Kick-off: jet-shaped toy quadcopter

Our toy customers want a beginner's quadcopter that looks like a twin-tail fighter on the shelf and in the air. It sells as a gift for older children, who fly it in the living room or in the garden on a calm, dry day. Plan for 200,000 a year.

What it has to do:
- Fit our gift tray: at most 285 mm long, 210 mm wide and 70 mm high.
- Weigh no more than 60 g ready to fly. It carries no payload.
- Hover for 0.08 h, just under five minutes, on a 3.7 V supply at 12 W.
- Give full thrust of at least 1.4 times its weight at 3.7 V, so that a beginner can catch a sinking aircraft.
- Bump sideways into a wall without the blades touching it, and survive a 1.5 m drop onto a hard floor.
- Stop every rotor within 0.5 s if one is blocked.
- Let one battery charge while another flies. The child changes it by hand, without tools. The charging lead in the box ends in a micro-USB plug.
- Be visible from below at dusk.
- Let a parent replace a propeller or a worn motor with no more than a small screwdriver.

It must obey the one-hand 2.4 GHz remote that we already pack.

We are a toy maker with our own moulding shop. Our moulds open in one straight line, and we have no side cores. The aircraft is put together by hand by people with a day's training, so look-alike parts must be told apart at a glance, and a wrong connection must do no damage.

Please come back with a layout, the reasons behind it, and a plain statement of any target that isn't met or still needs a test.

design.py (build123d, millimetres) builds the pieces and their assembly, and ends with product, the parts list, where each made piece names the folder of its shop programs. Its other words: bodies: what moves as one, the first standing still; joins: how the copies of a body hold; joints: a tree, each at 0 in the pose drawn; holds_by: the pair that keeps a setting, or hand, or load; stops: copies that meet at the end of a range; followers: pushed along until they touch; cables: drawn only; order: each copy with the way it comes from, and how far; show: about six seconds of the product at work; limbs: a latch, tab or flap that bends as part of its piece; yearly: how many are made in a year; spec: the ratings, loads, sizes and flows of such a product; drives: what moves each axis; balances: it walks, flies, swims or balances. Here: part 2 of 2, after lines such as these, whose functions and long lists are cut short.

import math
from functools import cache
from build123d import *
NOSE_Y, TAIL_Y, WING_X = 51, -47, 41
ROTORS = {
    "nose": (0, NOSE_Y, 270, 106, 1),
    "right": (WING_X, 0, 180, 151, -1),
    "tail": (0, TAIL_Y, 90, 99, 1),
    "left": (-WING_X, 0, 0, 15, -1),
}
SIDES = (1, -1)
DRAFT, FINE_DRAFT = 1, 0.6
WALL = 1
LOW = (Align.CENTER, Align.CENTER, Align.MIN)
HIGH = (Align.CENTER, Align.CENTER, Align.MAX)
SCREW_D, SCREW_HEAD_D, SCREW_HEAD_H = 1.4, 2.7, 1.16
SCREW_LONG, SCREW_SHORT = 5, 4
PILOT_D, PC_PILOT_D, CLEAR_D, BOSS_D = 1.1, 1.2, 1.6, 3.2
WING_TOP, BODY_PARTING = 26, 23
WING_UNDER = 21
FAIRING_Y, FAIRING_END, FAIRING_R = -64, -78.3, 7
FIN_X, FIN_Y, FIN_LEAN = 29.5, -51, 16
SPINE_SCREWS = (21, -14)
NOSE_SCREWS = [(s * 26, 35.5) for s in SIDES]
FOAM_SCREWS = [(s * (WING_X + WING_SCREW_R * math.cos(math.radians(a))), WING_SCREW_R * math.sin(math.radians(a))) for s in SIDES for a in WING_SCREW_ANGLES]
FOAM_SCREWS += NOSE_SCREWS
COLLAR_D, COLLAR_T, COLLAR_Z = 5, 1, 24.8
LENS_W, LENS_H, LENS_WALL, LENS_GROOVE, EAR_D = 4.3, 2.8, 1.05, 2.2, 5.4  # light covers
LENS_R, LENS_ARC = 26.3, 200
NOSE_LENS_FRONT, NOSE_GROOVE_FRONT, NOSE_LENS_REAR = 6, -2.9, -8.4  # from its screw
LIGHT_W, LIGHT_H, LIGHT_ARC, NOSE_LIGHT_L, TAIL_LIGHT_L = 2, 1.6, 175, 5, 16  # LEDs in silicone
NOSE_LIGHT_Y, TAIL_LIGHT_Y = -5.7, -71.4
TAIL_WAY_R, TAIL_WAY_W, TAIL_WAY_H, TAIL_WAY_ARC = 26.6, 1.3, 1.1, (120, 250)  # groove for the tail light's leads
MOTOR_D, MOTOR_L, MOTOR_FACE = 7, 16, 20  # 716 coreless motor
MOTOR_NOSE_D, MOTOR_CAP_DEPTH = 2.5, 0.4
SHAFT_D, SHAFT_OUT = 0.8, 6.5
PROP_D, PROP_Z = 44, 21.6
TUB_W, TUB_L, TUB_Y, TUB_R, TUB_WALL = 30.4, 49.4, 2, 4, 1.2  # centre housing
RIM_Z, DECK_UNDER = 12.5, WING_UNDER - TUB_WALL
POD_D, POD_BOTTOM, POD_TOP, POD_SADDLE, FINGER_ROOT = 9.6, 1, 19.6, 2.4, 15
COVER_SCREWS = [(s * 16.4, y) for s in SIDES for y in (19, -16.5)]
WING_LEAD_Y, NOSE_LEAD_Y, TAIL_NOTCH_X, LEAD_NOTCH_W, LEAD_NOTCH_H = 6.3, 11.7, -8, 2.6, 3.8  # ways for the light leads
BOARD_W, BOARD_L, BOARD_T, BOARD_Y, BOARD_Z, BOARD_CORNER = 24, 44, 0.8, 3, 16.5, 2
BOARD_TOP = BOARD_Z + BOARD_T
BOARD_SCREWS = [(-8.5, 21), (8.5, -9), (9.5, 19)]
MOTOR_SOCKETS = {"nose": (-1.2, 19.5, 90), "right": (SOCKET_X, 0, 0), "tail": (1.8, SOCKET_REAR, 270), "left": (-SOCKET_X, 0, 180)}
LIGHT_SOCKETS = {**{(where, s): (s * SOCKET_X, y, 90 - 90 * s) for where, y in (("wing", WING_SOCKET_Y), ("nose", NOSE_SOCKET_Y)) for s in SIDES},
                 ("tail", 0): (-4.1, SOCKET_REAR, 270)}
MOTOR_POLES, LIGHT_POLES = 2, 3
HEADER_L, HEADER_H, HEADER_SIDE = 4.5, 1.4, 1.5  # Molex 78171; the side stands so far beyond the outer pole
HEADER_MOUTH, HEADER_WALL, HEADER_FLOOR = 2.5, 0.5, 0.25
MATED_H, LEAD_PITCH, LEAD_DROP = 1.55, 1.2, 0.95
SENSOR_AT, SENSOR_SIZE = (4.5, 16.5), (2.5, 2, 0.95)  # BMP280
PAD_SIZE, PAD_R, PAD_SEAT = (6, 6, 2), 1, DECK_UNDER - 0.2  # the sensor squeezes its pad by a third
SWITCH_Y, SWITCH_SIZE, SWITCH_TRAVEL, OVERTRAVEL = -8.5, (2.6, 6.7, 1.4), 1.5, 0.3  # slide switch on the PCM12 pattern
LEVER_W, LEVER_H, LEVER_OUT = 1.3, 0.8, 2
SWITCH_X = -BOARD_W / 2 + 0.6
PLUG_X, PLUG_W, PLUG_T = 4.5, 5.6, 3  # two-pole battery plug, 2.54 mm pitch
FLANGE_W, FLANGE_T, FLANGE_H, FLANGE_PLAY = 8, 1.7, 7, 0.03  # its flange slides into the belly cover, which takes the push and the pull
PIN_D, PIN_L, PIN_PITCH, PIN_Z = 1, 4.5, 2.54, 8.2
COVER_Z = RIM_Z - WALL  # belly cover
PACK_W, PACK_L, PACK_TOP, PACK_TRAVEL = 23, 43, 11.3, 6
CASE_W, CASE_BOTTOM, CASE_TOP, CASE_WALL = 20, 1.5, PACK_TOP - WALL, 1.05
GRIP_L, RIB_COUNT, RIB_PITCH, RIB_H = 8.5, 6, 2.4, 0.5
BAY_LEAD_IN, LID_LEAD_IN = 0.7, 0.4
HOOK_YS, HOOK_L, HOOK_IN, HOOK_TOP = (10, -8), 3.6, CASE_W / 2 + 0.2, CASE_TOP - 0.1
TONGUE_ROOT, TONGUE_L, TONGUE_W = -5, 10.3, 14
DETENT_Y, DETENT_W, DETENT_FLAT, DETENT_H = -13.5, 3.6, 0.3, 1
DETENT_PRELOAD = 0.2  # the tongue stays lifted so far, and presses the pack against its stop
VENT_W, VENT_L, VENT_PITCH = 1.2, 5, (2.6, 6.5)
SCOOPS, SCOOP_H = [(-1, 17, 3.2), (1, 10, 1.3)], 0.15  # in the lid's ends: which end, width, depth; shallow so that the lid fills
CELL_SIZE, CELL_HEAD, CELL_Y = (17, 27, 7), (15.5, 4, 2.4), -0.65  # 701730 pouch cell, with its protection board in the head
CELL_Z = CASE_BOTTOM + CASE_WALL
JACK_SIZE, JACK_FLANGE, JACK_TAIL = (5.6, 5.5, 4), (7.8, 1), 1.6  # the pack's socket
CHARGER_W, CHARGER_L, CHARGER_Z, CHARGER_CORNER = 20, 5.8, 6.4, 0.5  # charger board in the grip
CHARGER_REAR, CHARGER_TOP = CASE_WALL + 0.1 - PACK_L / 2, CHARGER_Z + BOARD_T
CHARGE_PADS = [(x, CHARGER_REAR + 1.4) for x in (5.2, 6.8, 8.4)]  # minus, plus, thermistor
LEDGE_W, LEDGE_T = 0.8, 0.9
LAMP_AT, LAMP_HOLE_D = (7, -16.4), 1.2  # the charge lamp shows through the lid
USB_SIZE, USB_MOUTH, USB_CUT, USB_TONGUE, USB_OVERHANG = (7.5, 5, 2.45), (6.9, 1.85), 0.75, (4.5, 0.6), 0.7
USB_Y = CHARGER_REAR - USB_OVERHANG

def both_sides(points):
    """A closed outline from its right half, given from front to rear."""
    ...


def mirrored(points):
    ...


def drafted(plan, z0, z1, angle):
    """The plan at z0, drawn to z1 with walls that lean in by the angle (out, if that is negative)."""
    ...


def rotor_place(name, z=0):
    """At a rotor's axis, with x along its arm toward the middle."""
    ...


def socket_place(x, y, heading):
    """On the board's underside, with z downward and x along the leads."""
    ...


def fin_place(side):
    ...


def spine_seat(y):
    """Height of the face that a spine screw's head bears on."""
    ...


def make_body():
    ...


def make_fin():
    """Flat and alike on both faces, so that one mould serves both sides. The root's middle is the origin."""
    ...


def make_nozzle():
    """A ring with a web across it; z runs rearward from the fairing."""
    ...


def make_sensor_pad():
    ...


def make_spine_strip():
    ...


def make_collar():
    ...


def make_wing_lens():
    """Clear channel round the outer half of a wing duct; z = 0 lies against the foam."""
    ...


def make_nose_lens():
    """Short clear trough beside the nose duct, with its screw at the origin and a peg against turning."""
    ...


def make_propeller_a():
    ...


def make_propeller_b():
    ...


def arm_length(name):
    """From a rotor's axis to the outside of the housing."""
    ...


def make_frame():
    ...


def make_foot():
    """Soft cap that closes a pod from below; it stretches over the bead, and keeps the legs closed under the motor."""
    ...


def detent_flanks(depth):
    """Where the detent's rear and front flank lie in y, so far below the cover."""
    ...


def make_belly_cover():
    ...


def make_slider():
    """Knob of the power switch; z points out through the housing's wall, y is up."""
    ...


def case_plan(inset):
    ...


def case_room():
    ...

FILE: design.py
@cache
def make_battery_case():
    with BuildPart() as case:
        add(drafted(case_plan(0), CASE_TOP, CASE_BOTTOM, FINE_DRAFT))
        fillet(case.edges().group_by(Axis.Z)[0], 0.6)
        with BuildSketch(Plane.XY.offset(CASE_TOP)):  # these meet the hooks when the pack is drawn back
            with Locations(*mirrored([((CASE_W + PACK_W) / 4 - 0.25, y + HOOK_L / 2 + PACK_TRAVEL) for y in HOOK_YS])):
                Rectangle((PACK_W - CASE_W) / 2 + 0.5, 1.3 * WALL, align=(Align.CENTER, Align.MIN))
        extrude(amount=-3)
        add(case_room(), mode=Mode.SUBTRACT)
        with BuildSketch(Plane.XY.offset(CASE_BOTTOM)):
            with Locations((0, GRIP_L / 2)), GridLocations(RIB_PITCH, 0, RIB_COUNT, 1):
                SlotOverall(PACK_L - GRIP_L - 4, 1.2, rotation=90)
        extrude(amount=-RIB_H)
        with BuildSketch(mode=Mode.PRIVATE) as posts:  # posts behind the socket's flange
            with Locations((PLUG_X, PACK_L / 2 - CASE_WALL - JACK_FLANGE[1] - 0.1)), GridLocations(JACK_SIZE[0] + 1.5, 0, 2, 1):
                Rectangle(1.3, 2.4, align=(Align.CENTER, Align.MAX))
        add(drafted(posts.sketch, CELL_Z, CASE_TOP - 1, FINE_DRAFT))
        # the charger lies on four ledges, and two stops take the push of the USB plug
        front = CHARGER_REAR + CHARGER_L
        for ys, top in (((CHARGER_REAR + 2, front - LEDGE_T / 2), CHARGER_Z), ((front + LEDGE_T / 2,), CHARGER_TOP + 1)):
            with BuildSketch(mode=Mode.PRIVATE) as ribs, Locations(*mirrored([(CHARGER_W / 2, y) for y in ys])):
                Rectangle(2 * LEDGE_W, LEDGE_T)
            add(drafted(ribs.sketch, CELL_Z - 0.1, top, FINE_DRAFT))
    return case.part


@cache
def make_battery_lid():
    with BuildPart() as lid:
        with BuildSketch(Plane.XY.offset(CASE_TOP)):
            RectangleRounded(PACK_W, PACK_L, 1.5)
            with Locations(*mirrored([(PACK_W / 2, y + PACK_TRAVEL) for y in HOOK_YS])):  # the hooks pass here
                Rectangle(PACK_W - CASE_W, HOOK_L + 0.6, mode=Mode.SUBTRACT)
            with Locations((0, 5)), GridLocations(*VENT_PITCH, 4, 3):
                SlotOverall(VENT_L, VENT_W, rotation=90, mode=Mode.SUBTRACT)
            rear, front = detent_flanks(COVER_Z - PACK_TOP)[0], detent_flanks(COVER_Z - PACK_TOP + DETENT_PRELOAD)[1]
            with Locations((0, rear), (0, rear + PACK_TRAVEL)):  # the detent clicks in at both ends
                Rectangle(DETENT_W + 0.6, front - rear, align=(Align.CENTER, Align.MIN), mode=Mode.SUBTRACT)
        extrude(amount=WALL)
        chamfer(lid.faces().sort_by(Axis.Z)[-1].outer_wire().edges(), LID_LEAD_IN)
        with BuildSketch(Plane.XY.offset(CASE_TOP)):  # rim that locates it for welding
            add(case_plan(CASE_WALL + 0.1))
            with Locations((0, 1)):
                Rectangle(CASE_W - 4, PACK_L - 6, mode=Mode.SUBTRACT)
            Rectangle(PACK_W, PACK_L - 9, mode=Mode.SUBTRACT)
            with Locations((PLUG_X, PACK_L / 2)):
                Rectangle(JACK_FLANGE[0] + 3, 10, mode=Mode.SUBTRACT)
            with Locations((0, -PACK_L / 2)):  # pad that holds the USB socket down
                Rectangle(USB_SIZE[0], USB_SIZE[1], align=(Align.CENTER, Align.MIN))
        extrude(amount=CHARGER_TOP + USB_SIZE[2] + 0.05 - CASE_TOP)
        with BuildSketch(Plane.XY.offset(PACK_TOP)):
            for end, width, depth in SCOOPS:
                radius = (width**2 / 4 + depth**2) / (2 * depth)
                with Locations((0, end * (PACK_L / 2 - depth + radius))):
                    Circle(radius)
        extrude(amount=-SCOOP_H, mode=Mode.SUBTRACT)
        with Locations((*LAMP_AT, PACK_TOP)):
            Hole(LAMP_HOLE_D / 2)
    return lid.part


def charger_outline():
    x, front = CHARGER_W / 2, CHARGER_REAR + CHARGER_L
    return both_sides([(x, front), (x, CHARGER_REAR + CHARGER_CORNER), (x - CHARGER_CORNER, CHARGER_REAR)])


def make_charger_board():
    with BuildPart() as board:
        with BuildSketch():
            Polygon(*charger_outline(), align=None)
        extrude(amount=BOARD_T)
    return board.part


# ================================================================ flight board
def board_outline():
    x, front, rear = BOARD_W / 2, BOARD_Y + BOARD_L / 2, BOARD_Y - BOARD_L / 2
    return both_sides([(x - BOARD_CORNER, front), (x, front - BOARD_CORNER), (x, rear + BOARD_CORNER), (x - BOARD_CORNER, rear)])


def plug_pins():
    return [(PLUG_X + s * PIN_PITCH / 2, (PACK_L + PLUG_T) / 2) for s in SIDES]


def make_flight_board():
    with BuildPart() as board:
        with BuildSketch():
            Polygon(*board_outline(), align=None)
            with Locations(*BOARD_SCREWS):
                Circle(CLEAR_D / 2, mode=Mode.SUBTRACT)
            with Locations(*plug_pins()):
                Circle(PIN_D / 2 + 0.1, mode=Mode.SUBTRACT)
        extrude(amount=BOARD_T)
    return board.part


# ================================================================ bought parts
def make_motor_can():
    with BuildPart() as can:
        Cylinder(MOTOR_D / 2, MOTOR_L, align=HIGH)
        fillet(can.edges().group_by(Axis.Z)[-1], 0.4)
        Cylinder(MOTOR_NOSE_D / 2, 0.5, align=LOW)
        with Locations((0, 0, -MOTOR_L)):
            Cylinder(MOTOR_D / 2 - 0.5, MOTOR_CAP_DEPTH, align=LOW, mode=Mode.SUBTRACT)
        with Locations((0, 0, 0.5)):
            Hole(SHAFT_D / 2 + 0.03, MOTOR_L - 1.5)
    return can.part


def make_motor_shaft():
    with BuildPart() as shaft:
        with Locations((0, 0, SHAFT_OUT)):
            Cylinder(SHAFT_D / 2, SHAFT_OUT + MOTOR_L - 3, align=HIGH)
        chamfer(shaft.edges().group_by(Axis.Z)[-1], 0.1)
    return shaft.part


def make_screw(length):
    with BuildPart() as screw:
        with BuildSketch(Plane.XZ) as section:
            Polygon((0, -length), (0.15, -length), (SCREW_D / 2, 0.8 * SCREW_D - length), (SCREW_D / 2, 0), (SCREW_HEAD_D / 2, 0),
                    (SCREW_HEAD_D / 2, SCREW_HEAD_H), (0, SCREW_HEAD_H), align=None)
            fillet(section.vertices().group_by(Axis.Y)[-1].sort_by(Axis.X)[-1], 0.55)
        revolve(axis=Axis.Z)
        with BuildSketch(Plane.XY.offset(SCREW_HEAD_H)):
            Rectangle(1.5, 0.35)
            Rectangle(0.35, 1.5)
        extrude(amount=-0.7, mode=Mode.SUBTRACT)
    return screw.part


def make_cell():
    width, length, thick = CELL_SIZE
    with BuildPart() as cell:
        Box(width, length, thick, align=LOW)
        fillet(cell.edges().filter_by(Axis.Y), 0.3 * thick)
        with Locations((0, (length + CELL_HEAD[1]) / 2, 0)):  # protection board under its tape
            Box(*CELL_HEAD, align=LOW)
    return cell.part


def make_battery_socket():
    """Its mouth lies on y = 0, its contacts on z = 0."""
    width, length, high = JACK_SIZE
    with BuildPart() as socket:
        Box(width, length, high, align=(Align.CENTER, Align.MAX, Align.CENTER))
        with Locations((0, -CASE_WALL - 0.05, 0)):
            Box(*JACK_FLANGE, high, align=(Align.CENTER, Align.MAX, Align.CENTER))
        with Locations(Plane.ZX), GridLocations(0, PIN_PITCH, 1, 2):
            CounterSinkHole(PIN_D / 2 + 0.03, PIN_D / 2 + 0.3, PIN_L + 0.3)
        with BuildSketch(Plane.XZ.offset(length)), GridLocations(PIN_PITCH, 0, 2, 1):  # solder tails
            Circle(PIN_D / 2)
        extrude(amount=JACK_TAIL)
    return socket.part


def make_battery_plug():
    """Hangs from the board's underside, z = 0; its two pins point rearward."""
    drop = BOARD_Z - PIN_Z
    with BuildPart() as plug:
        Box(PLUG_W, PLUG_T, drop + 2, align=HIGH)
        with Locations((0, PLUG_T / 2, -drop - 2)):
            Box(FLANGE_W, FLANGE_T, FLANGE_H, align=(Align.CENTER, Align.MAX, Align.MIN))
        chamfer(plug.edges().group_by(Axis.Z)[0], 0.4)
        with GridLocations(PIN_PITCH, 0, 2, 1):
            Cylinder(PIN_D / 2, BOARD_T + 0.8, align=LOW)
        with BuildSketch(Plane.XZ.offset(PLUG_T / 2)), Locations((0, -drop)), GridLocations(PIN_PITCH, 0, 2, 1):
            Circle(PIN_D / 2)
        extrude(amount=PIN_L)
        chamfer(plug.edges().group_by(Axis.Y)[0], 0.25)
    return plug.part


def usb_section(width, high, cut):
    """The micro-B outline, with its lower corners cut."""
    with BuildSketch() as section:
        Rectangle(width, high)
        chamfer(section.vertices().group_by(Axis.Y)[0], cut)
    return section.sketch


def make_usb_socket():
    """Its mouth lies on y = 0 and looks rearward, its soldered side on z = 0."""
    width, length, high = USB_SIZE
    mouth = Plane.XZ.shift_origin((0, 0, high / 2))
    with BuildPart() as socket:
        with BuildSketch(mouth):
            add(usb_section(width, high, USB_CUT + 0.15))
        extrude(amount=-length)
        with BuildSketch(mouth):
            add(usb_section(*USB_MOUTH, USB_CUT))
        extrude(amount=0.9 - length, mode=Mode.SUBTRACT)
        with Locations((0, 0.9, high / 2 + 0.1)):
            Box(USB_TONGUE[0], length - 1, USB_TONGUE[1], align=(Align.CENTER, Align.MIN, Align.CENTER))
    return socket.part


def header_width(poles):
    return (poles - 1) * LEAD_PITCH + 2 * HEADER_SIDE


def lead_plug_plan(poles, tight):
    """A lead plug's outline; one cut corner keys it."""
    with BuildSketch() as plan:
        with Locations((HEADER_MOUTH - HEADER_L / 2, 0)):
            Rectangle(HEADER_L - 2 * HEADER_WALL + tight, header_width(poles) - 2 * HEADER_WALL + tight)
        chamfer(plan.vertices().group_by(Axis.X)[0].sort_by(Axis.Y)[0], 0.8)
    return plan.sketch


def make_lead_socket(poles):
    """Its soldered side lies on z = 0; the leads leave toward +x, through a slot at each pole."""
    with BuildPart() as socket:
        with Locations((HEADER_MOUTH, 0)):
            Box(HEADER_L, header_width(poles), HEADER_H, align=(Align.MAX, Align.CENTER, Align.MIN))
        with BuildSketch(Plane.XY.offset(HEADER_FLOOR)):
            add(lead_plug_plan(poles, 0))
        extrude(amount=MATED_H, mode=Mode.SUBTRACT)
        with Locations((HEADER_MOUTH, 0, LEAD_DROP - 0.35)), GridLocations(0, LEAD_PITCH, 1, poles):
            Box(2 * HEADER_WALL, 0.7, MATED_H, align=LOW, mode=Mode.SUBTRACT)
    return socket.part


def make_lead_plug(poles):
    with BuildPart() as plug:
        with BuildSketch(Plane.XY.offset(HEADER_FLOOR)):
            add(lead_plug_plan(poles, 0.02))
        extrude(amount=MATED_H - HEADER_FLOOR)
        chamfer(plug.edges().group_by(Axis.Z)[0], 0.2)
    return plug.part


def make_switch_body():
    """Its face lies on x = 0, its soldered side on z = 0."""
    with BuildPart() as switch:
        Box(*SWITCH_SIZE, align=(Align.MIN, Align.CENTER, Align.MAX))
        with Locations((0, 0, -SWITCH_SIZE[2] / 2)):
            Box(1.6, LEVER_W + SWITCH_TRAVEL, LEVER_H + 0.1, align=(Align.MIN, Align.CENTER, Align.CENTER), mode=Mode.SUBTRACT)
    return switch.part


def make_switch_lever():
    with BuildPart() as lever:
        with Locations((-LEVER_OUT, 0, -SWITCH_SIZE[2] / 2)):
            Box(LEVER_OUT + 1.55, LEVER_W, LEVER_H, align=(Align.MIN, Align.CENTER, Align.CENTER))
    return lever.part


def make_pressure_sensor():
    with BuildPart() as sensor:
        Box(*SENSOR_SIZE, align=LOW)
    return sensor.part


def make_wing_light():
    with BuildPart() as strip:
        with BuildSketch(Plane.XZ.rotated((0, 0, -LIGHT_ARC / 2))), Locations((LENS_R, 0)):
            RectangleRounded(LIGHT_W, LIGHT_H, 0.3, align=(Align.CENTER, Align.MIN))
        revolve(axis=Axis.Z, revolution_arc=LIGHT_ARC)
    return strip.part


def make_straight_light(length):
    with BuildPart() as strip:
        with BuildSketch(Plane.XZ):
            RectangleRounded(LIGHT_W, LIGHT_H, 0.3, align=(Align.CENTER, Align.MIN))
        extrude(amount=length / 2, both=True)
    return strip.part


# ================================================================ assembly
LIGHT_Z = WING_UNDER - LENS_H + LENS_WALL
LEVER_Y = SWITCH_Y + SWITCH_TRAVEL / 2  # switched on
WING_PLACES = [Location((s * WING_X, 0, 0), (0, 0, 90 - 90 * s)) for s in SIDES]

if __name__ == "__main__":
    fin, collar, foot = make_fin(), make_collar(), make_foot()
    can, shaft = make_motor_can(), make_motor_shaft()
    propeller_a, propeller_b = make_propeller_a(), make_propeller_b()
    screw, short_screw = make_screw(SCREW_LONG), make_screw(SCREW_SHORT)
    wing_lens, nose_lens = make_wing_lens(), make_nose_lens()
    wing_light, nose_light = make_wing_light(), make_straight_light(NOSE_LIGHT_L)
    lead_socket, lead_plug = make_lead_socket(MOTOR_POLES), make_lead_plug(MOTOR_POLES)
    light_socket, light_plug = make_lead_socket(LIGHT_POLES), make_lead_plug(LIGHT_POLES)
    assembly = Compound(children=[
        Location() * make_frame(),  # Cross frame-1
        Location() * make_body(),  # Foam body-1
        *[fin_place(s) * fin for s in SIDES],  # Fin
        Location((0, FAIRING_END, BODY_PARTING), (90, 0, 0)) * make_nozzle(),  # Tail nozzle-1
        Location() * make_spine_strip(),  # Spine strip-1
        *[Pos(0, y, spine_seat(y)) * screw for y in SPINE_SCREWS],  # Spine screw
        *[rotor_place(name, MOTOR_FACE) * can for name in ("nose", "tail")],  # Motor A
        *[rotor_place(name, MOTOR_FACE) * can for name in ("right", "left")],  # Motor B
        *[rotor_place(name, MOTOR_FACE) * shaft for name in ("nose", "tail")],  # Motor A shaft
        *[rotor_place(name, MOTOR_FACE) * shaft for name in ("right", "left")],  # Motor B shaft
        *[Location((x, y, PROP_Z), (0, 0, angle)) * propeller_a for x, y, _, angle, hand in ROTORS.values() if hand > 0],  # Propeller A
        *[Location((x, y, PROP_Z), (0, 0, angle)) * propeller_b for x, y, _, angle, hand in ROTORS.values() if hand < 0],  # Propeller B
        *[rotor_place(name) * foot for name in ROTORS],  # Pod foot
        Pos(0, 0, BOARD_Z) * make_flight_board(),  # Flight board-1
        *[Location((x, y, BOARD_Z), (180, 0, 0)) * short_screw for x, y in BOARD_SCREWS],  # Board screw
        Pos(*SENSOR_AT, BOARD_TOP) * make_pressure_sensor(),  # Pressure sensor-1
        Pos(*SENSOR_AT, PAD_SEAT - PAD_SIZE[2]) * make_sensor_pad(),  # Sensor pad-1
        Pos(PLUG_X, (PACK_L + PLUG_T) / 2, BOARD_Z) * make_battery_plug(),  # Battery plug-1
        *[socket_place(*at) * lead_socket for at in MOTOR_SOCKETS.values()],  # Lead socket
        *[socket_place(*at) * lead_plug for at in MOTOR_SOCKETS.values()],  # Lead plug
        *[socket_place(*at) * light_socket for at in LIGHT_SOCKETS.values()],  # Light socket
        *[socket_place(*at) * light_plug for at in LIGHT_SOCKETS.values()],  # Light plug
        Pos(SWITCH_X, SWITCH_Y, BOARD_Z) * make_switch_body(),  # Power switch-1
        Pos(SWITCH_X, LEVER_Y, BOARD_Z) * make_switch_lever(),  # Power switch lever-1
        Location(Plane((-BOARD_W / 2 - 0.25, LEVER_Y, RIM_Z + 0.1), x_dir=(0, -1, 0), z_dir=(-1, 0, 0))) * make_slider(),  # Switch slider-1
        Location() * make_belly_cover(),  # Belly cover-1
        *[Location((x, y, COVER_Z), (180, 0, 0)) * screw for x, y in COVER_SCREWS],  # Cover screw
        Location() * make_battery_case(),  # Battery case-1
        Location() * make_battery_lid(),  # Battery lid-1
        Pos(0, CELL_Y, CELL_Z) * make_cell(),  # Cell-1
        Pos(PLUG_X, PACK_L / 2, PIN_Z) * make_battery_socket(),  # Battery socket-1
        Pos(0, 0, CHARGER_Z) * make_charger_board(),  # Charger board-1
        Pos(0, USB_Y, CHARGER_TOP) * make_usb_socket(),  # USB socket-1
        *[Pos(0, 0, WING_UNDER) * place * wing_lens for place in WING_PLACES],  # Wing light cover
        *[Pos(0, 0, LIGHT_Z) * place * wing_light for place in WING_PLACES],  # Wing light
        *[Pos(x, y, WING_UNDER) * nose_lens for x, y in NOSE_SCREWS],  # Nose light cover
        *[Pos(x, y + NOSE_LIGHT_Y, LIGHT_Z) * nose_light for x, y in NOSE_SCREWS],  # Nose light
        Location((0, TAIL_LIGHT_Y, WING_UNDER - LIGHT_H), (0, 0, 90)) * make_straight_light(TAIL_LIGHT_L),  # Tail light-1
        *[Pos(x, y, COLLAR_Z) * collar for x, y in FOAM_SCREWS],  # Screw collar
        *[Pos(x, y, COLLAR_Z + COLLAR_T) * screw for x, y in FOAM_SCREWS],  # Wing screw
    ])


# ================================================================ wiring
MOTOR_LEAD_D, LIGHT_LEAD_D, CELL_LEAD_D = 0.6, 0.45, 1
LEAD_Z, PLUG_LEAD_Z = RIM_Z + 1.3, BOARD_Z - LEAD_DROP  # leads run at these heights by the pods and under the board


def lead(d, colour, corners, body="airframe", radius=None):
    """A wire along the corners, each of them rounded."""
    points = [Vector(*corner) for corner in corners]
    ways = [(b - a).normalized() for a, b in zip(points, points[1:])]
    through = [(points[0], ways[0])]
    for corner, a, b in zip(points[1:], ways, ways[1:]):
        back = (radius or 3.1 * d) * math.tan(math.radians(a.get_angle(b)) / 2)
        through += [(corner - a * back, a), (corner + b * back, b)]
    through.append((points[-1], ways[-1]))
    return {"d": d, "finish": f"{colour} pvc", "through": [[body, [round(v, 2) for v in at], [round(v, 3) for v in way]] for at, way in through]}


def plug_leads(socket, poles):
    """For the plus and the minus lead, on a plug's outer poles: its side, the point where it leaves."""
    return [(s, [(socket_place(*socket) * Pos(u, -s * (poles - 1) * LEAD_PITCH / 2, LEAD_DROP)).position for u in (HEADER_MOUTH - HEADER_WALL, HEADER_MOUTH + 0.7)]) for s in SIDES]


def motor_leads(name):
    """From the plug along the arm's groove, down the pod's slit, round inside the foot, and into the motor's rear."""
    hand, socket = ROTORS[name][4], MOTOR_SOCKETS[name]
    rear, slit, wall = MOTOR_FACE - MOTOR_L + MOTOR_CAP_DEPTH, MOTOR_D / 2 + 0.45, arm_length(name) + TUB_WALL
    run = [(wall, PLUG_LEAD_Z), (wall - 3, PLUG_LEAD_Z), (slit + 5, LEAD_Z), (slit, LEAD_Z), (slit, POD_BOTTOM + 0.7), (0, POD_BOTTOM + 0.7), (0, rear)]
    for (s, start), colour in zip(plug_leads(socket, MOTOR_POLES), ("red", "blue") if hand < 0 else ("white", "black")):
        yield lead(MOTOR_LEAD_D, colour, [*start, *((rotor_place(name) * Pos(u, -s * 0.4, z)).position for u, z in run)])


def light_leads(side):
    """From their plugs out through the wall's notches, and along the foam to the wing light and the nose light."""
    under, level, out = WING_UNDER - 0.75, LIGHT_Z + LIGHT_H / 2, TUB_W / 2 + 1.4
    x, y = NOSE_SCREWS[0]
    for where, notch_y in (("wing", WING_LEAD_Y), ("nose", NOSE_LEAD_Y)):
        for (s, start), colour in zip(plug_leads(LIGHT_SOCKETS[where, side], LIGHT_POLES), ("red", "black")):
            k = s * side  # 1 for the front lead of the pair
            notch = [(u, notch_y + k * LEAD_PITCH / 2, PLUG_LEAD_Z) for u in (TUB_W / 2 - TUB_WALL - 0.5, out - 0.2 * k)]
            if where == "wing":
                arc = [(LENS_R - inward + 0.35 * k, math.radians(a)) for a, inward in ((148, 0.8), (132, 0), (112, 0), (98, 0), (LIGHT_ARC / 2, 0))]
                way = [(WING_X + r * math.cos(a), r * math.sin(a), level) for r, a in arc]
            else:
                way = [(20.2 - 0.3 * k, 18.6 + 0.2 * k, under), (x - 0.35 * k, y + NOSE_LENS_REAR - 2 + 0.2 * k, level), (x - 0.35 * k, y + NOSE_LIGHT_Y - NOSE_LIGHT_L / 2, level)]
            yield lead(LIGHT_LEAD_D, colour, [*start, *((side * a, b, c) for a, b, c in [*notch, *way])])


def tail_light_leads():
    """From their plug out through the rear wall, and glued in the groove round the tail duct."""
    under, sunk, wall = WING_UNDER - 0.5, WING_UNDER + TAIL_WAY_H / 2, TUB_Y - TUB_L / 2
    first, last = TAIL_WAY_ARC
    for (s, start), colour in zip(plug_leads(LIGHT_SOCKETS["tail", 0], LIGHT_POLES), ("red", "black")):
        r = TAIL_WAY_R - 0.25 * s
        arc = [(r * math.cos(math.radians(a)), TAIL_Y + r * math.sin(math.radians(a)), under if a == first else sunk) for a in range(first, last, 10)]
        notch = [(TAIL_NOTCH_X + 0.3 * s, y - 0.3 * s, PLUG_LEAD_Z) for y in (wall + 4, wall - 1.2)]
        yield lead(LIGHT_LEAD_D, colour, [*start, *notch, *arc, *((-TAIL_LIGHT_L / 2 - u, TAIL_LIGHT_Y + 0.3 * s, under) for u in (2.5, 0))])


def cell_leads():
    """From the cell's head: two to the socket's tails, and three along the cell's lower edge to the charger."""
    head_y, head_top, tail_y = CELL_Y + CELL_SIZE[1] / 2, CELL_Z + CELL_HEAD[2], PACK_L / 2 - JACK_SIZE[1] - JACK_TAIL / 2
    for (x, _), start, z, colour in zip(plug_pins(), (-3.2, -0.7), (PIN_Z + PIN_D, PIN_Z - PIN_D), ("red", "black")):
        yield lead(CELL_LEAD_D, colour, [(start, tail_y, head_top), (start + z - head_top, tail_y, z), (x, tail_y, z)], "battery")
    lanes = [(CELL_SIZE[0] / 2 + x, CELL_Z + z) for x, z in ((-0.45, 0.27), (0.05, 0.3), (0.08, 0.8))]
    for k, (pad, (x, z), colour) in enumerate(zip(CHARGE_PADS, lanes, ("black", "red", "yellow"))):
        start, behind = head_y + 1.6 + 0.9 * k, CELL_Y - CELL_SIZE[1] / 2 - 0.6 - 0.2 * k
        yield lead(LIGHT_LEAD_D, colour, [(CELL_HEAD[0] / 2, start, z), (x, start - 1, z), (x, behind, z), (*pad, z), (*pad, CHARGER_Z)], "battery")


def copies(name, count):
    return [f"{name}-{k}" for k in range(1, count + 1)]


def put(names, way, travel):
    return {"put": names, "from": way, "travel": travel}


UP, DOWN = [0, 0, 1], [0, 0, -1]
DRIVES = {"nose": ("A", 1), "tail": ("A", 2), "right": ("B", 1), "left": ("B", 2)}  # hand and copy at each rotor
SOCKETS, PLUGS = (copies(f"Lead {half}", len(MOTOR_SOCKETS)) + copies(f"Light {half}", len(LIGHT_SOCKETS)) for half in ("socket", "plug"))
MOTOR = "coreless motor 7 x 16, shaft 0.8 x 6.5, 3.7 V, 52000 rpm, 1 ohm, 3.7 A stalled, {}"
SWITCH = "slide switch 6.7 x 2.6 x 1.4, PCM12 pattern, 2 mm lever, SPDT, 6 V 0.3 A, with detent"
LEAD_CONNECTOR = "wire-to-board connector Pico-EZmate, {} poles, 1.2 mm pitch, 3 A, keyed, {}"
LIGHT = {"material": "LEDs in silicone", "finish": "#9fc4ff plastic"}
BLACK, FOAM_BLUE = "#18181a plastic", "#1f6590 paint"


def spin(nose, right, tail, left, seconds):
    turns = zip(ROTORS.items(), (nose, right, tail, left))
    return {"move": {f"{name} rotor": 360 * n * rotor[4] for (name, rotor), n in turns}, "seconds": seconds, "steady": True}


product = {
    "name": "Jet-shaped foam quadcopter",
    "yearly": 200000,
    "pieces": {
        "Foam body": {"folder": "foam_body", "material": "foam", "finish": FOAM_BLUE},
        "Fin": {"folder": "fin", "material": "foam", "finish": FOAM_BLUE},
        "Tail nozzle": {"folder": "tail_nozzle", "material": "ABS", "finish": BLACK},
        "Spine strip": {"folder": "spine_strip", "material": "ABS", "finish": BLACK},
        "Screw collar": {"folder": "screw_collar", "material": "ABS", "finish": BLACK},
        "Cross frame": {"folder": "cross_frame", "material": "ABS", "finish": BLACK},
        "Pod foot": {"folder": "pod_foot", "material": "TPE", "finish": "black rubber"},
        "Propeller A": {"folder": "propeller_a", "material": "PP", "finish": "#2c2d31 plastic"},
        "Propeller B": {"folder": "propeller_b", "material": "PP", "finish": "#2c2d31 plastic"},
        "Belly cover": {"folder": "belly_cover", "material": "ABS", "finish": BLACK},

        "Switch slider": {"folder": "switch_slider", "material": "ABS", "finish": BLACK},
        "Battery case": {"folder": "battery_case", "material": "ABS", "finish": BLACK},
        "Battery lid": {"folder": "battery_lid", "material": "ABS", "finish": BLACK},
        "Wing light cover": {"folder": "wing_light_cover", "material": "PC", "finish": "clear"},
        "Nose light cover": {"folder": "nose_light_cover", "material": "PC", "finish": "clear"},
        "Flight board": {"folder": "flight_board", "material": "FR4", "finish": "green"},
        "Charger board": {"folder": "charger_board", "material": "FR4", "finish": "green"},
        "Sensor pad": {"folder": "sensor_pad", "material": "foam", "finish": "dark grey foam"},
        **{f"Motor {hand}{part}": {"bought": MOTOR.format(way), "material": material, "finish": finish, "grams": grams}
           for hand, way in (("A", "anticlockwise, leads 52 mm"), ("B", "clockwise, leads 47 mm"))
           for part, material, finish, grams in (("", "steel, nickel plated", "nickel", 2.5), (" shaft", "stainless steel", "steel", 0.08))},
        "Cell": {"bought": "lithium polymer pouch cell 701730, 3.7 V, 300 mAh, 25C, 50C burst, with 7.5 A protection board and 10k thermistor",
                 "material": "foil pouch, lithium polymer", "finish": "silver foil", "grams": 7.7},
        "Battery socket": {"bought": "battery connector, 2 poles, 2.54 mm pitch, 9 A, socket", "material": "plated brass in nylon", "finish": "white plastic", "grams": 0.3},
        "Battery plug": {"bought": "battery connector, 2 poles, 2.54 mm pitch, 9 A, angled board plug with flange", "material": "plated brass in nylon", "finish": "white plastic", "grams": 0.4},
        "USB socket": {"bought": "USB micro-B socket, 5 poles, 1.8 A, surface mount with four legs", "material": "stainless steel, nylon", "finish": "steel", "grams": 0.2},
        "Lead socket": {"bought": LEAD_CONNECTOR.format(MOTOR_POLES, "socket 78171-0002"), "material": "plated brass in nylon", "finish": "white plastic", "grams": 0.03},
        "Lead plug": {"bought": LEAD_CONNECTOR.format(MOTOR_POLES, "crimped plug 78172-0002"), "material": "plated brass in nylon", "finish": "black plastic", "grams": 0.02},
        "Light socket": {"bought": LEAD_CONNECTOR.format(LIGHT_POLES, "socket 78171-0003"), "material": "plated brass in nylon", "finish": "white plastic", "grams": 0.04},
        "Light plug": {"bought": LEAD_CONNECTOR.format(LIGHT_POLES, "crimped plug 78172-0003"), "material": "plated brass in nylon", "finish": "black plastic", "grams": 0.025},
        "Power switch": {"bought": SWITCH, "material": "steel, nylon", "finish": "steel", "grams": 0.08},
        "Power switch lever": {"bought": SWITCH, "material": "PA6", "finish": "black plastic", "grams": 0.01},
        "Pressure sensor": {"bought": "barometric sensor BMP280, 3.3 V", "material": "steel lid on laminate", "finish": "steel", "grams": 0.01},
        "Wing light": {"bought": "flexible LED filament 2 x 80, blue, 3 V 40 mA, 39 ohm resistor moulded in, both leads at one end", **LIGHT, "grams": 0.35},
        "Nose light": {"bought": "LED in silicone 2 x 5, blue, 3 V 20 mA, 82 ohm resistor moulded in, with leads", **LIGHT, "grams": 0.04},
        "Tail light": {"bought": "flexible LED filament 2 x 16, red, 3 V 20 mA, 82 ohm resistor moulded in, both leads at one end", **LIGHT, "finish": "#ff6a5c plastic", "grams": 0.1},
        "Spine screw": {"bought": f"TAPPING {SCREW_D}x{SCREW_LONG}", "finish": "blackened steel"},
        "Wing screw": {"bought": f"TAPPING {SCREW_D}x{SCREW_LONG}", "finish": "nickel"},
        "Cover screw": {"bought": f"TAPPING {SCREW_D}x{SCREW_LONG}", "finish": "nickel"},
        "Board screw": {"bought": f"TAPPING {SCREW_D}x{SCREW_SHORT}", "finish": "brass"},  # tells them from the longer ones
    },
    "bodies": {
        "airframe": ["Cross frame-1"],
        **{f"{name} propeller": [f"Motor {hand} shaft-{k}", f"Propeller {hand}-{k}"] for name, (hand, k) in DRIVES.items()},
        "battery": ["Battery case-1", "Battery lid-1", "Cell-1", "Battery socket-1", "Charger board-1", "USB socket-1"],
        "switch": ["Power switch lever-1", "Switch slider-1"],
    },
    "joins": [
        *[[f"Motor {hand}-{k}", "Cross frame-1", "snap"] for hand, k in DRIVES.values()],  # between the claws and the legs' barbs
        *[[f"Propeller {hand}-{k}", f"Motor {hand} shaft-{k}", "press"] for hand, k in DRIVES.values()],
        *[[name, "Cross frame-1", "press"] for name in copies("Pod foot", 4)],
        *[[name, "Foam body-1", "glue"] for name in (*copies("Fin", 2), "Tail nozzle-1", "Tail light-1")],  # contact cement for EPP; silicone on the light
        *[[f"{where} light-{k}", f"{where} light cover-{k}", "glue"] for where in ("Wing", "Nose") for k in (1, 2)],  # clear silicone
        *[[name, "Flight board-1", "solder"] for name in ("Battery plug-1", "Power switch-1", "Pressure sensor-1", *SOCKETS)],
        *[[plug, socket, "press"] for plug, socket in zip(PLUGS, SOCKETS)],
        ["USB socket-1", "Charger board-1", "solder"],
        ["Sensor pad-1", "Cross frame-1", "glue"],  # self-adhesive
        ["Cell-1", "Battery case-1", "glue"],
        ["Battery lid-1", "Battery case-1", "weld"],
    ],
    "joints": [
        *[{"name": f"{name} rotor", "type": "hinge", "on": "airframe", "moves": f"{name} propeller", "at": [x, y, PROP_Z], "axis": UP} for name, (x, y, *_) in ROTORS.items()],
        # at the end of this slide the pack is off its pins, and lifts down past the hooks; that move is in the order only
        {"name": "battery", "type": "slide", "on": "airframe", "moves": "battery", "at": [0, 0, CASE_TOP], "axis": [0, -1, 0], "range": [0, PACK_TRAVEL],
         "holds_by": ["Belly cover-1", "Battery lid-1"]},
        {"name": "power", "type": "slide", "on": "airframe", "moves": "switch", "at": [SWITCH_X, LEVER_Y, BOARD_Z - SWITCH_SIZE[2] / 2], "axis": [0, -1, 0],
         "range": [0, SWITCH_TRAVEL], "holds_by": ["Power switch-1", "Power switch lever-1"]},
    ],
    "stops": [
        {"joint": "battery", "at": 0, "between": ["Battery case-1", "Belly cover-1"]},
        {"joint": "battery", "at": PACK_TRAVEL, "between": ["Battery case-1", "Belly cover-1"]},
        {"joint": "power", "at": 0, "between": ["Power switch lever-1", "Power switch-1"]},
        {"joint": "power", "at": SWITCH_TRAVEL, "between": ["Power switch lever-1", "Power switch-1"]},
    ],
    "limbs": [{"name": "detent", "of": "Belly cover-1", "at": [0, TONGUE_ROOT, COVER_Z + WALL / 2], "axis": [-1, 0, 0], "range": [0, 6],
               "box": [[-TONGUE_W / 2 - 0.4, TONGUE_ROOT - TONGUE_L - 0.4, COVER_Z - DETENT_H - 0.2], [TONGUE_W / 2 + 0.4, TONGUE_ROOT, RIM_Z + 0.2]]}],
    "followers": [{"joint": "detent", "between": ["detent", "Battery lid-1"], "toward": -1}],
    # direct drive: 21,000 rpm and 0.5 mN m in hover at 49 g; at full throttle 23 g of thrust each on a full cell and 20 g at 3.7 V; 2.4 mN m in the instant of a stall; a shorted motor slows its rotor but can't hold it, hence no brake here
    "drives": [{"joint": f"{name} rotor", "by": [f"Motor {hand}-{k}", f"Motor {hand} shaft-{k}"], "rated": 0.0007, "peak": 0.0024, "speed": 180000, "brake": False}
               for name, (hand, k) in DRIVES.items()],
    "balances": True,
    # Rails: VBAT, 3.7 V from the cell through socket and plug J1, 3.1 A in hover, 6.2 A at full throttle and 7 A at the limit (the pack trips at the cell's 7.5 A; plug 9 A);
    #   VSW, VBAT behind the power switch SW1, 0.15 A, for lights and regulator; +2V8 from U5, 40 mA, for processor, sensors and radio, which holds down to 2.9 V;
    #   VBUS, 5 V from the pack's USB socket to its charger, which gives the cell 0.3 A up to 4.2 V and reads its thermistor, on three leads.
    # Motors, fed from VBAT and not through SW1: nose Q1, shunt R21 and socket J2; right Q2, R22, J3; tail Q3, R23, J4; left Q4, R24, J5;
    #   each on a 5 A MOSFET, with a second one across the motor as its diode and brake, two leads in its arm. The processor reads each shunt and holds its motor to 1.7 A;
    #   0.3 s at 1.7 A times the throttle, or more, means a blocked rotor, and it stops and brakes all four, before the winding has warmed by 20 K.
    # Lights: Q5 switches all; wing lights on J6 and J7 (33 mA each at 4.2 V), nose lights on J8 and J9 and the tail light on J10 (16 mA each);
    #   each light carries its own resistor, so that their sockets are alike, with plus on pole 1 and the return on pole 3.
    # Sensors: MPU-6050 and BMP280 on the board's I2C bus. Stop: a radio command, or SW1, which leaves all gates pulled low.
    "cables": [*(wire for name in ROTORS for wire in motor_leads(name)), *(wire for s in SIDES for wire in light_leads(s)), *tail_light_leads(), *cell_leads()],
    "order": [
        {"put": ["Cross frame-1"]},
        *[put([f"Motor {hand}-{k}", f"Motor {hand} shaft-{k}"], DOWN, 30) for hand, k in DRIVES.values()],
        put(["Sensor pad-1"], DOWN, 12),
        {"group": "board", "steps": [{"put": ["Flight board-1"]}, put(["Pressure sensor-1"], UP, 5), put(["Power switch-1", "Power switch lever-1"], DOWN, 5), put(["Battery plug-1"], DOWN, 5),
                                     put(SOCKETS, DOWN, 5)]},
        put(["@board"], DOWN, 20),
        put(copies("Board screw", len(BOARD_SCREWS)), DOWN, 12),
        put(PLUGS[:len(ROTORS)], DOWN, 8),  # motors and lights come with their plugs crimped on
        put(copies("Pod foot", 4), DOWN, 8),
        put(["Foam body-1"], UP, 25),
        put(["Spine strip-1"], UP, 8),
        put(copies("Spine screw", 2), UP, 8),
        *[step for where in ("Wing", "Nose") for k in (1, 2) for step in (
            {"group": f"{where} lamp {k}", "steps": [{"put": [f"{where} light cover-{k}"]}, put([f"{where} light-{k}"], UP, 8)]}, put([f"@{where} lamp {k}"], DOWN, 10))],
        *[step for k in range(1, len(FOAM_SCREWS) + 1) for step in (
            {"group": f"collared screw {k}", "steps": [{"put": [f"Screw collar-{k}"]}, put([f"Wing screw-{k}"], UP, 8)]}, put([f"@collared screw {k}"], UP, 8))],
        put(["Tail light-1"], DOWN, 8),
        put(PLUGS[len(ROTORS):], DOWN, 8),
        put(["Switch slider-1"], DOWN, 10),
        put(["Belly cover-1"], DOWN, 16),
        put(copies("Cover screw", 4), DOWN, 12),
        *[put([f"Fin-{k}"], [s * math.sin(math.radians(FIN_LEAN)), 0, math.cos(math.radians(FIN_LEAN))], 8) for k, s in zip((1, 2), SIDES)],
        put(["Tail nozzle-1"], [0, -1, 0], 6),
        put([*copies("Propeller A", 2), *copies("Propeller B", 2)], UP, 20),
        # the cell's leads are soldered to socket and charger on the bench, before these go into the case
        {"group": "charger", "steps": [{"put": ["Charger board-1"]}, put(["USB socket-1"], UP, 5)]},
        {"group": "pack", "steps": [{"put": ["Battery case-1"]}, put(["Cell-1"], UP, 10), put(["Battery socket-1"], UP, 6), put(["@charger"], UP, 6), put(["Battery lid-1"], UP, 4)]},
        {"put": ["@pack"], "path": [[0, -PACK_TRAVEL, 0], [0, 0, -14]]},
    ],
    "show": [{"light": True, "seconds": 0.5}, spin(1, 1, 1, 1, 1), spin(5, 5, 5, 5, 1.5), spin(7, 8, 9, 8, 1), spin(10, 10, 12, 12, 1), spin(14, 12, 16, 14, 1)],
    "spec": {"size": [186, 255, 60], "grams": 50,
             "volts": 3.7, "watts": 12, "run_hours": 0.08},
}
